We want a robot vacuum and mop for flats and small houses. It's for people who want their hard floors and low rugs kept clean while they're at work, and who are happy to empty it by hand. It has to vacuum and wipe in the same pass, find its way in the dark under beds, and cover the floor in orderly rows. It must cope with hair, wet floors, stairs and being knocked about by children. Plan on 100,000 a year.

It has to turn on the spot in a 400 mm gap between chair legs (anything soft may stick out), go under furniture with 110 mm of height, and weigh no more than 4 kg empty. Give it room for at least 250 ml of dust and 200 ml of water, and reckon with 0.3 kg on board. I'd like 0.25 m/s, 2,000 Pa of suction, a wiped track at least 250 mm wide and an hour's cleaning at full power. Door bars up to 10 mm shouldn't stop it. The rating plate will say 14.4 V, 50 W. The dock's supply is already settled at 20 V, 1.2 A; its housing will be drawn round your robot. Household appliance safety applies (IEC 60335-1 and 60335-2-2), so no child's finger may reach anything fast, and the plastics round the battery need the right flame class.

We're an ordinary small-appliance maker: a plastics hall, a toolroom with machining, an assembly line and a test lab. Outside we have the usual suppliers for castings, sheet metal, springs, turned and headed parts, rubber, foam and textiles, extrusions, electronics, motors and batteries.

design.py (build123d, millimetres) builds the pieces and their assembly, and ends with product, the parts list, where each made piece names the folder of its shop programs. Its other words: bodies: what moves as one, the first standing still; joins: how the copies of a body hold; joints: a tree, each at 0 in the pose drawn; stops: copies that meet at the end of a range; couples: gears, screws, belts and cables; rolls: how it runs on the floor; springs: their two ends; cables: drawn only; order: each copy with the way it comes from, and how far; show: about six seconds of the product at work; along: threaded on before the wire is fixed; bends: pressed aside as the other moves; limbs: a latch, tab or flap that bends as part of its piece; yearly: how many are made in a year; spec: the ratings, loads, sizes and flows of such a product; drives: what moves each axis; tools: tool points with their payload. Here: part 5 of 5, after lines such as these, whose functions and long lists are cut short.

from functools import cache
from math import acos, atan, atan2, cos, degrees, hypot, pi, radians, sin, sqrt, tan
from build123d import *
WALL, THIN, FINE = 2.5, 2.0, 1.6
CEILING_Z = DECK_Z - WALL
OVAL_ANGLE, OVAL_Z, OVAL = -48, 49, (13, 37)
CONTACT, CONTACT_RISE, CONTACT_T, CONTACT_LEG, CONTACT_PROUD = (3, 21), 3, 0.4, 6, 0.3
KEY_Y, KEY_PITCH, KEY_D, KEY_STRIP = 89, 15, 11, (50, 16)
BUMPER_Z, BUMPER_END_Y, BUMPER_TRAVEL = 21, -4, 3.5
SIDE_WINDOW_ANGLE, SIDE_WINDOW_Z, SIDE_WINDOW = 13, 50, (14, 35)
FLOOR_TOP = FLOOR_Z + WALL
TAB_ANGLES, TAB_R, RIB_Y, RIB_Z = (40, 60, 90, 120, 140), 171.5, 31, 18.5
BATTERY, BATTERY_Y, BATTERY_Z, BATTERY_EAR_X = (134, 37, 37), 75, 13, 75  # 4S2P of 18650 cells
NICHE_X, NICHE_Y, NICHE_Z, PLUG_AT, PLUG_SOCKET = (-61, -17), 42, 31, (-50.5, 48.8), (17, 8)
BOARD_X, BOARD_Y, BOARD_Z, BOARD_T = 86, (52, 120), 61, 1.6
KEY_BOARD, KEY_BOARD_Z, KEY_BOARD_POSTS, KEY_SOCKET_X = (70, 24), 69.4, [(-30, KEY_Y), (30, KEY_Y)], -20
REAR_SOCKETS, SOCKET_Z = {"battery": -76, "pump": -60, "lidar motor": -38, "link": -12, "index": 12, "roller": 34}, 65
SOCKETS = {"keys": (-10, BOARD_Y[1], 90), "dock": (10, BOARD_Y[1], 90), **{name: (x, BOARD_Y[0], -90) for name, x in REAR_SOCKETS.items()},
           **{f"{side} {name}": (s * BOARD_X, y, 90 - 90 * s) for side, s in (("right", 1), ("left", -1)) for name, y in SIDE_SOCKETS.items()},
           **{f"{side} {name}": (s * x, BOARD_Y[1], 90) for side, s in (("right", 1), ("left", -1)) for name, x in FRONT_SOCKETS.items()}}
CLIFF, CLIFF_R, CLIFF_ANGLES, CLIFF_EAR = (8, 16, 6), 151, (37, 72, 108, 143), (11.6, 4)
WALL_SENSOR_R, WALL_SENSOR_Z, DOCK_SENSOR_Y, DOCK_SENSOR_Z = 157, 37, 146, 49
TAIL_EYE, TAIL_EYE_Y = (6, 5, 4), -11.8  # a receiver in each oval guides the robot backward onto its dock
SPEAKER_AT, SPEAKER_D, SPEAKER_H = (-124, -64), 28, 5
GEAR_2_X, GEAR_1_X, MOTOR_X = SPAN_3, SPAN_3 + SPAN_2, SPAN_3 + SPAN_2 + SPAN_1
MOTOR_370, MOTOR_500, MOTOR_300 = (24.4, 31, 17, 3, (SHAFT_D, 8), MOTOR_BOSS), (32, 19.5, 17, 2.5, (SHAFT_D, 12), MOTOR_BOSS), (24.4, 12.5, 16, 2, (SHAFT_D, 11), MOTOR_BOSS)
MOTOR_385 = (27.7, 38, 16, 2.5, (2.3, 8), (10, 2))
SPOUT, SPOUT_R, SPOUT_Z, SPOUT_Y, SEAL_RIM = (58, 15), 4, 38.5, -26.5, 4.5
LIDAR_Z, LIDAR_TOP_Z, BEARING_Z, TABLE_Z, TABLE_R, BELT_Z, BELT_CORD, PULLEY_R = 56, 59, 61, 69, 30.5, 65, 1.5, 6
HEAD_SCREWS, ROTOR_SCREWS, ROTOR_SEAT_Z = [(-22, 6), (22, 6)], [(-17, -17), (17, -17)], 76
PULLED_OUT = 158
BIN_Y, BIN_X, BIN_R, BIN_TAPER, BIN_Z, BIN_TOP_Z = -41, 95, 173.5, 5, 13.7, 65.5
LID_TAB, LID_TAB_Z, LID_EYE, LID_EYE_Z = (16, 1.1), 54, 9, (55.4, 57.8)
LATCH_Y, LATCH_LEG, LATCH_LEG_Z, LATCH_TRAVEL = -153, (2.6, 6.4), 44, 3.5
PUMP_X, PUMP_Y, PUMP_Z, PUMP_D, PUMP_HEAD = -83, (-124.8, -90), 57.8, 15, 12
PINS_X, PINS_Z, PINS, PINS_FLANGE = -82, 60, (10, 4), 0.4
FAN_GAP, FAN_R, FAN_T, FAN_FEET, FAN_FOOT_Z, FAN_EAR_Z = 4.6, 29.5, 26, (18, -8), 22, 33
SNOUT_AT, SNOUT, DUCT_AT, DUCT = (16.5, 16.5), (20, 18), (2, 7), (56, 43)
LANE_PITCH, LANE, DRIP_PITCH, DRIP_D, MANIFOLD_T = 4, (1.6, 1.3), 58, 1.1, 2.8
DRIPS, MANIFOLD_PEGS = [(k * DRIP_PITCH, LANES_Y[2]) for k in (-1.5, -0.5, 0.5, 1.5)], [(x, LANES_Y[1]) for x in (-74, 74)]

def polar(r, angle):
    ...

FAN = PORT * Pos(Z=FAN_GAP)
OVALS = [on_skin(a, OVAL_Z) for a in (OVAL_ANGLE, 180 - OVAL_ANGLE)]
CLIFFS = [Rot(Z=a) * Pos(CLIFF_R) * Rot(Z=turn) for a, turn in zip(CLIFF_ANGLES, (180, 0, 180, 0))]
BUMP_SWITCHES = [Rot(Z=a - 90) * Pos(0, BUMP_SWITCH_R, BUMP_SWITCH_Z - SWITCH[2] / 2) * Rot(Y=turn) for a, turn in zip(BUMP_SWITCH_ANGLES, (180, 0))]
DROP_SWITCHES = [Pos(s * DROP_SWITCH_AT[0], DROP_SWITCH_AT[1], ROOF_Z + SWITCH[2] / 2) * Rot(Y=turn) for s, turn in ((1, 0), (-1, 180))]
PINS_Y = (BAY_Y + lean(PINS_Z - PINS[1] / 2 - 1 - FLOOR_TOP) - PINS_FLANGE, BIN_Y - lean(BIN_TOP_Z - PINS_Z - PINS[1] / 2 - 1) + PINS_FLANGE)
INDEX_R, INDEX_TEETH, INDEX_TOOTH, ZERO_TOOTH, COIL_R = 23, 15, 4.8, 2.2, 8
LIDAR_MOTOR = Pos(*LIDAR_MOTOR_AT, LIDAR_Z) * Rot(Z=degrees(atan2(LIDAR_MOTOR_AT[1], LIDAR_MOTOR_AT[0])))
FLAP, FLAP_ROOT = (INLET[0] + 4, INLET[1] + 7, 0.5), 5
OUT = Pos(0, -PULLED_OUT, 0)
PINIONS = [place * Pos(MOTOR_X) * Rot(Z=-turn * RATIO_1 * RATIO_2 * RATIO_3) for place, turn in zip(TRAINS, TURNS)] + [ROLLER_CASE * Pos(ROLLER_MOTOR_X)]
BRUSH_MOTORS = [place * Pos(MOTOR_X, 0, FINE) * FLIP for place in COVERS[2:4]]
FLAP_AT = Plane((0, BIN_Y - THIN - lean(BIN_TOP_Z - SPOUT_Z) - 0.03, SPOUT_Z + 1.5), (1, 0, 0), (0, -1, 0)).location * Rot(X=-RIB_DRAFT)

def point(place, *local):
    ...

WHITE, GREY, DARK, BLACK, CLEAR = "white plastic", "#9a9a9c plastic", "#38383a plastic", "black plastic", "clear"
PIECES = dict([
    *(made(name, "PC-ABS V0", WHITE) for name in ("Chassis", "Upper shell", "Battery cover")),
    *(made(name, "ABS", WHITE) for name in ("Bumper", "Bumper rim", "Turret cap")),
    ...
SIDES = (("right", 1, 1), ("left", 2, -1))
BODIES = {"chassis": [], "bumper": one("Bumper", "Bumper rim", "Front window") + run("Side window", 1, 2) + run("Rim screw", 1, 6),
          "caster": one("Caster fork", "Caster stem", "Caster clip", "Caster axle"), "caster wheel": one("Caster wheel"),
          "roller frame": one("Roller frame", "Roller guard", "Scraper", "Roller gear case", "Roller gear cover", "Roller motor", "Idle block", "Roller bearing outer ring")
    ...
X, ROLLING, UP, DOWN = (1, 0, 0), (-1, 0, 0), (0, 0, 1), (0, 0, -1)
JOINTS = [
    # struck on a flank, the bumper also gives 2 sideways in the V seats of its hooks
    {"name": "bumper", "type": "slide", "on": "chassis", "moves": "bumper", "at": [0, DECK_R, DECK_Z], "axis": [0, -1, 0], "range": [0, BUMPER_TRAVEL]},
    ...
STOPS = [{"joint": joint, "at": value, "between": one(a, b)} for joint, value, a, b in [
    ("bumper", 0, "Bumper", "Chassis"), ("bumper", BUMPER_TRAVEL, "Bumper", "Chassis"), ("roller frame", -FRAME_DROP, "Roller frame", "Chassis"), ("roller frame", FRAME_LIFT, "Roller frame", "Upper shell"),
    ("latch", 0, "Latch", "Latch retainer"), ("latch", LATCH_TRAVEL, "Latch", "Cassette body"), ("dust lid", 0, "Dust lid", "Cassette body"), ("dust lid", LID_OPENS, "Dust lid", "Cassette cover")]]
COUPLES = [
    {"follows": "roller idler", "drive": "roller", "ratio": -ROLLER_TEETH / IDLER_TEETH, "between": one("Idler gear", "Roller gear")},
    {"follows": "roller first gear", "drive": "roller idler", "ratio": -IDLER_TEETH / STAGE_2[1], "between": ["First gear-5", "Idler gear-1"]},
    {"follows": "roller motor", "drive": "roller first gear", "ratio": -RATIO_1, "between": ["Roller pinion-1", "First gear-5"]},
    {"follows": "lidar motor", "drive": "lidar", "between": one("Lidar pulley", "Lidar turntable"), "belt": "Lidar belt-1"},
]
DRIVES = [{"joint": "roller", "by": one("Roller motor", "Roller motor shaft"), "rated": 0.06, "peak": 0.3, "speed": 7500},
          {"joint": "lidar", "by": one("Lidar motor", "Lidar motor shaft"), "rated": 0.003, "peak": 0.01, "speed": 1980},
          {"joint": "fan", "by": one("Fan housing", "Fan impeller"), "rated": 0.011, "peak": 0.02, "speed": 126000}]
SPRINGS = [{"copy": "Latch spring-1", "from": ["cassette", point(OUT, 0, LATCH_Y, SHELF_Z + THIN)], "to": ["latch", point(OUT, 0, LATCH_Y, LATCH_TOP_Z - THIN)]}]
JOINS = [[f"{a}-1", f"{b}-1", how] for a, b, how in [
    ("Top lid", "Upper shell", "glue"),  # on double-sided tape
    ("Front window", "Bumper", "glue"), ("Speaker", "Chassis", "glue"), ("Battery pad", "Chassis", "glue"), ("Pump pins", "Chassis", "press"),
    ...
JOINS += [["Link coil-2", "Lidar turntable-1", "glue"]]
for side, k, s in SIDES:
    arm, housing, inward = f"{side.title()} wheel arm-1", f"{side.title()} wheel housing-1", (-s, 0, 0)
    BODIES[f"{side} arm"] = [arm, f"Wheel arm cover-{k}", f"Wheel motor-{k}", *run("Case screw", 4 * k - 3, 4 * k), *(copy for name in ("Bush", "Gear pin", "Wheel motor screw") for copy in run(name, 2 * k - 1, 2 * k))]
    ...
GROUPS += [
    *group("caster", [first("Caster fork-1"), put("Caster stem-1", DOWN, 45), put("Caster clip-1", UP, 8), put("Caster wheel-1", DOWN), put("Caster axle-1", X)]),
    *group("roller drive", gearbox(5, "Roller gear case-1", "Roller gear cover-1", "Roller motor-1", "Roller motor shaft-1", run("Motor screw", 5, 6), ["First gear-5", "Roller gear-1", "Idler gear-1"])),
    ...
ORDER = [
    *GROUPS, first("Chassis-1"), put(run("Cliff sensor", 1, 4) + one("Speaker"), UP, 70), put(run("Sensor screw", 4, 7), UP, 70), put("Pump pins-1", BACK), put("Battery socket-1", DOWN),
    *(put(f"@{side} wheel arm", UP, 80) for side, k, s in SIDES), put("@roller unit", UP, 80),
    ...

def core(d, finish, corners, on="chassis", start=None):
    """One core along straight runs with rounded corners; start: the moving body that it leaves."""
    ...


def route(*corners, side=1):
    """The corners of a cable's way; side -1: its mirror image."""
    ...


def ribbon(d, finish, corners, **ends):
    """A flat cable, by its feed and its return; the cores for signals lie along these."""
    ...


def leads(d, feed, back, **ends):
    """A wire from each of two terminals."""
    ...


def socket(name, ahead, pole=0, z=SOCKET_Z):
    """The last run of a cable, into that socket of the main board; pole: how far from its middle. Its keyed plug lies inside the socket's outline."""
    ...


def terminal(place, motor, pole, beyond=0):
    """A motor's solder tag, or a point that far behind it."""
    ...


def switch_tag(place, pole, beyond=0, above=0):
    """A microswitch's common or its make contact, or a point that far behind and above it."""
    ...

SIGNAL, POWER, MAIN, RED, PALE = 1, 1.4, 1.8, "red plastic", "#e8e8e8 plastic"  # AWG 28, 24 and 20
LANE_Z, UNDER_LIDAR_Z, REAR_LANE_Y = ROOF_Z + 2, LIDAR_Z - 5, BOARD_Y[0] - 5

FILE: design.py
LOOP_Y, LOOP_Z, UNDER_DECK_Z = RIB_Y + 5, FLOOR_TOP + 3, CEILING_Z - 2
POLES = (1, -1)
CABLES = [
    *ribbon(MAIN, RED, route((*PLUG_AT, NICHE_Z - 9), (*PLUG_AT, 14.8), (-37, 46, 15.5), (-24, 47, 24), (-24, BATTERY_Y - BATTERY[1] / 2, 24))),
    *ribbon(MAIN, RED, route((*PLUG_AT, NICHE_Z + 6), (*PLUG_AT, 46), (SOCKETS["battery"][0], 36, 48), *socket("battery", 16, z=SOCKET_Z + 2))),
    *ribbon(SIGNAL, RED, route((PINS_X, PINS_Y[0] + 4, PINS_Z), (PINS_X, 0, PINS_Z), *socket("pump", 28))),
    *leads(SIGNAL, *(route(terminal(LIDAR_MOTOR, MOTOR_300, p), terminal(LIDAR_MOTOR, MOTOR_300, p, 5), (-48 - 2 * p, LOOP_Y, 31), (-48 - 2 * p, LOOP_Y, 22 - p), (-22 + p, LOOP_Y, 22 - p), (-22 + p, LOOP_Y, 37),
                           (SOCKETS["lidar motor"][0] - p, REAR_LANE_Y, 37), *socket("lidar motor", 5, -p)) for p in POLES)),
    *(wire for name, x, z in (("link", 0, BEARING_Z + 4), ("index", INDEX_R, LIDAR_TOP_Z - THIN))
      for wire in ribbon(SIGNAL, PALE, route((x, 0, z), (x, 0, UNDER_LIDAR_Z), *((SOCKETS[name][0], *at) for at in ((LOOP_Y, UNDER_LIDAR_Z), (LOOP_Y, LOOP_Z), (REAR_LANE_Y, LOOP_Z))), *socket(name, 5)))),
    *ribbon(SIGNAL, PALE, route((0, 5, TABLE_Z + 3), (0, 5, ROTOR_SEAT_Z)), on="lidar"),
    *leads(MAIN, *(route(terminal(PINIONS[4], MOTOR_385, p), terminal(PINIONS[4], MOTOR_385, p, 11 - 3 * p), *loop, *socket("roller", 8, 2 * p, SOCKET_Z + 2))
                   for p, loop in zip(POLES, ([(37, 26, 46), (36, 44, 46)], [(31, 44, 43)]))), start="roller frame"),
    *ribbon(POWER, RED, route(point(FAN, 6, -16, 24.8), point(FAN, 26, -16, 24.8), (151, -44, 27.5), (151, -32, 27.5), (151, -32, LANE_Z), (141, -22, LANE_Z), *socket("right rear", 55))),
    *ribbon(SIGNAL, RED, route((SPEAKER_AT[0], SPEAKER_AT[1] + 13, FLOOR_TOP + SPEAKER_H), (SPEAKER_AT[0], SPEAKER_AT[1] + 13, LANE_Z), (-141, -30, LANE_Z), *socket("left rear", 55))),
    *ribbon(SIGNAL, PALE, route((10, DOCK_SENSOR_Y + 12, 60), (10, 142, 60), *socket("dock", 12))),
    *ribbon(SIGNAL, PALE, route((KEY_SOCKET_X, KEY_Y + KEY_BOARD[1] / 2, UNDER_DECK_Z), (KEY_SOCKET_X, 145, UNDER_DECK_Z), (25, 145, 71), (25, 135, 70), *socket("keys", 15, z=SOCKET_Z + 1))),
    *ribbon(SIGNAL, RED, route(point(OUT, PUMP_X, PUMP_Y[1], PUMP_Z), point(OUT, PUMP_X, -75, PUMP_Z), point(OUT, PINS_X - 3, -60, PINS_Z), point(OUT, PINS_X - 3, PINS_Y[1] - 4, PINS_Z)), on="cassette"),
]
for side, k, s in SIDES:
    contact, tail = (point(OVALS[0], 0, y, -5) for y in (CONTACT_RISE - CONTACT[1] / 2, TAIL_EYE_Y - TAIL_EYE[1] / 2))
    bend, rear_cliff, wall_eye = polar(169, OVAL_ANGLE + 4), polar(CLIFF_R + 2, CLIFF_ANGLES[0]), polar(WALL_SENSOR_R + 7, SIDE_WINDOW_ANGLE)
    CABLES += [
        *ribbon(POWER, RED, route((89.5, MOTOR_X, 43.7), (78, MOTOR_X, 43.7), (78, 80, 43.7), (BOARD_X + 10, SOCKETS["right wheel"][1] - 4 * s, 48), *socket("right wheel", 10, -4 * s), side=s), start=f"{side} arm"),
        core(POWER, RED if s > 0 else BLACK, route(contact, (*bend, contact[2]), (*bend, 27), (*polar(163, -25), 24), (156, -32, 24), (156, -32, LANE_Z), (144.5, -20, LANE_Z), (144.5, 68, LANE_Z), *socket("right contact", 25, 3 * s), side=s)),
        *ribbon(SIGNAL, PALE, route(tail, (*tail[:2], 24.5), (*polar(169, -40), 24.5), (*polar(165, -25), 24.5), (159.5, -32, 24.5), (159.5, -32, LANE_Z + 3), (144.5, -18, LANE_Z + 3), (144.5, 66, LANE_Z + 3), *socket("right contact", 25, -s, SOCKET_Z + 1), side=s)),
        *ribbon(SIGNAL, PALE, route((*wall_eye, WALL_SENSOR_Z + 25), (*wall_eye, 69), (126, 76, 69), (100, 128, 67), *socket("right wall", 8), side=s)),
        *ribbon(SIGNAL, PALE, route((*rear_cliff, FLOOR_TOP + CLIFF[2]), (*rear_cliff, 60), (90, 133, 60), *socket("right outer cliff", 13), side=s)),
        *ribbon(SIGNAL, PALE, route(point(CLIFFS[1], 3, 6, FLOOR_TOP + CLIFF[2]), point(CLIFFS[1], 3, 6, SOCKET_Z), *socket("right inner cliff", 12), side=s)),
        *leads(SIGNAL, *(route(switch_tag(DROP_SWITCHES[0], p, -1), switch_tag(DROP_SWITCHES[0], p, -1, 6 + p), (106 + p, 40, 70 + p), *socket("right wheel", 20 + p, p + 5 * s, SOCKET_Z + 2), side=s) for p in POLES)),
        *leads(SIGNAL, *(route(switch_tag(BUMP_SWITCHES[0], p), switch_tag(BUMP_SWITCHES[0], p, 12 - p), (66, 144 + p, 71), (36 - p, 144 + p, 71), (36 - p, 134 - p, 71), *socket("right bump", 14 - p, p, SOCKET_Z + 1), side=s) for p in POLES)),
        *leads(SIGNAL, *(route(terminal(BRUSH_MOTORS[0], MOTOR_500, p), terminal(BRUSH_MOTORS[0], MOTOR_500, p, 4), *socket("right brush", 10, p), side=s) for p in POLES)),
    ]


WORK = {"lidar": 1440, "right brush": 720, "left brush": 720, "roller": 2880, "fan": 7200}
product = {
    "name": "Robot vacuum and mop",
    "yearly": 100000,
    "pieces": PIECES,
    "bodies": BODIES,
    "joins": JOINS,
    "joints": JOINTS,
    "stops": STOPS,
    "couples": COUPLES,
    "springs": SPRINGS,
    "bends": [["Bumper spring-1", "Bumper-1"], ["Switch lever-1", "Right wheel arm-1"], ["Switch lever-2", "Left wheel arm-1"], ["Switch lever-3", "Bumper-1"], ["Switch lever-4", "Bumper-1"],
              ["Inlet bellows-1", "Roller frame-1"], ["Inlet bellows-1", "Cassette body-1"], ["Fan gasket-1", "Cassette body-1"], ["Hinge seal-1", "Dust lid-1"]],
    "limbs": [{"name": "inlet flap", "of": "Inlet flap-1", "box": [[-FLAP[0], -FLAP[1], -1], [FLAP[0], FLAP_ROOT, 2]], "at": point(OUT * FLAP_AT, 0, FLAP_ROOT, FLAP[2]), "axis": [-1, 0, 0], "range": [0, 60]},
              {"name": "lid catch", "of": "Dust lid-1", "box": [[-LID_TAB[0], BIN_Y, LID_TAB_Z - 1], [LID_TAB[0], BIN_Y + 2, BIN_TOP_Z - 0.5]], "at": point(OUT, 0, BIN_Y + 0.6, BIN_TOP_Z - 0.5), "axis": list(X), "range": [0, 6]}],
    "rolls": {"along": [0, 1, 0], "wheels": [["right wheel", "Tyre-1"], ["left wheel", "Tyre-2"], ["caster wheel", "Caster wheel-1"]]},
    "drives": DRIVES,
    "tools": [{"on": "Cassette body-1", "at": point(OUT, 0, -125, 35), "payload_kg": 0.3}],
    "cables": CABLES,
    "order": ORDER,
    "show": [{"move": {"latch": LATCH_TRAVEL}, "seconds": 0.3}, {"move": {"cassette": PULLED_OUT}, "seconds": 1.2}, {"move": {"latch": 0}, "seconds": 0.2},
             {"move": {"roll": 300, **WORK}, "seconds": 3, "steady": True}, {"move": {"bumper": BUMPER_TRAVEL}, "seconds": 0.2},
             {"move": {"roll": 200, "bumper": 0, **{joint: 1.5 * turn for joint, turn in WORK.items()}}, "seconds": 1.5, "steady": True}],
    "spec": {"size": [350, None, 100], "grams": 3500, "volts": 14.4, "watts": 50,
             "flows": [{"of": "water", "in": point(OUT, 60, -140, 30), "out": point(OUT, *DRIPS[-1], BIN_Z - MANIFOLD_T), "bore": 1},
                       {"of": "air", "in": [0, SPOUT_Y + 4, SPOUT_Z], "out": point(FAN, *SNOUT_AT, FAN_T), "open": {"cassette": PULLED_OUT}, "bore": 10}]},
}
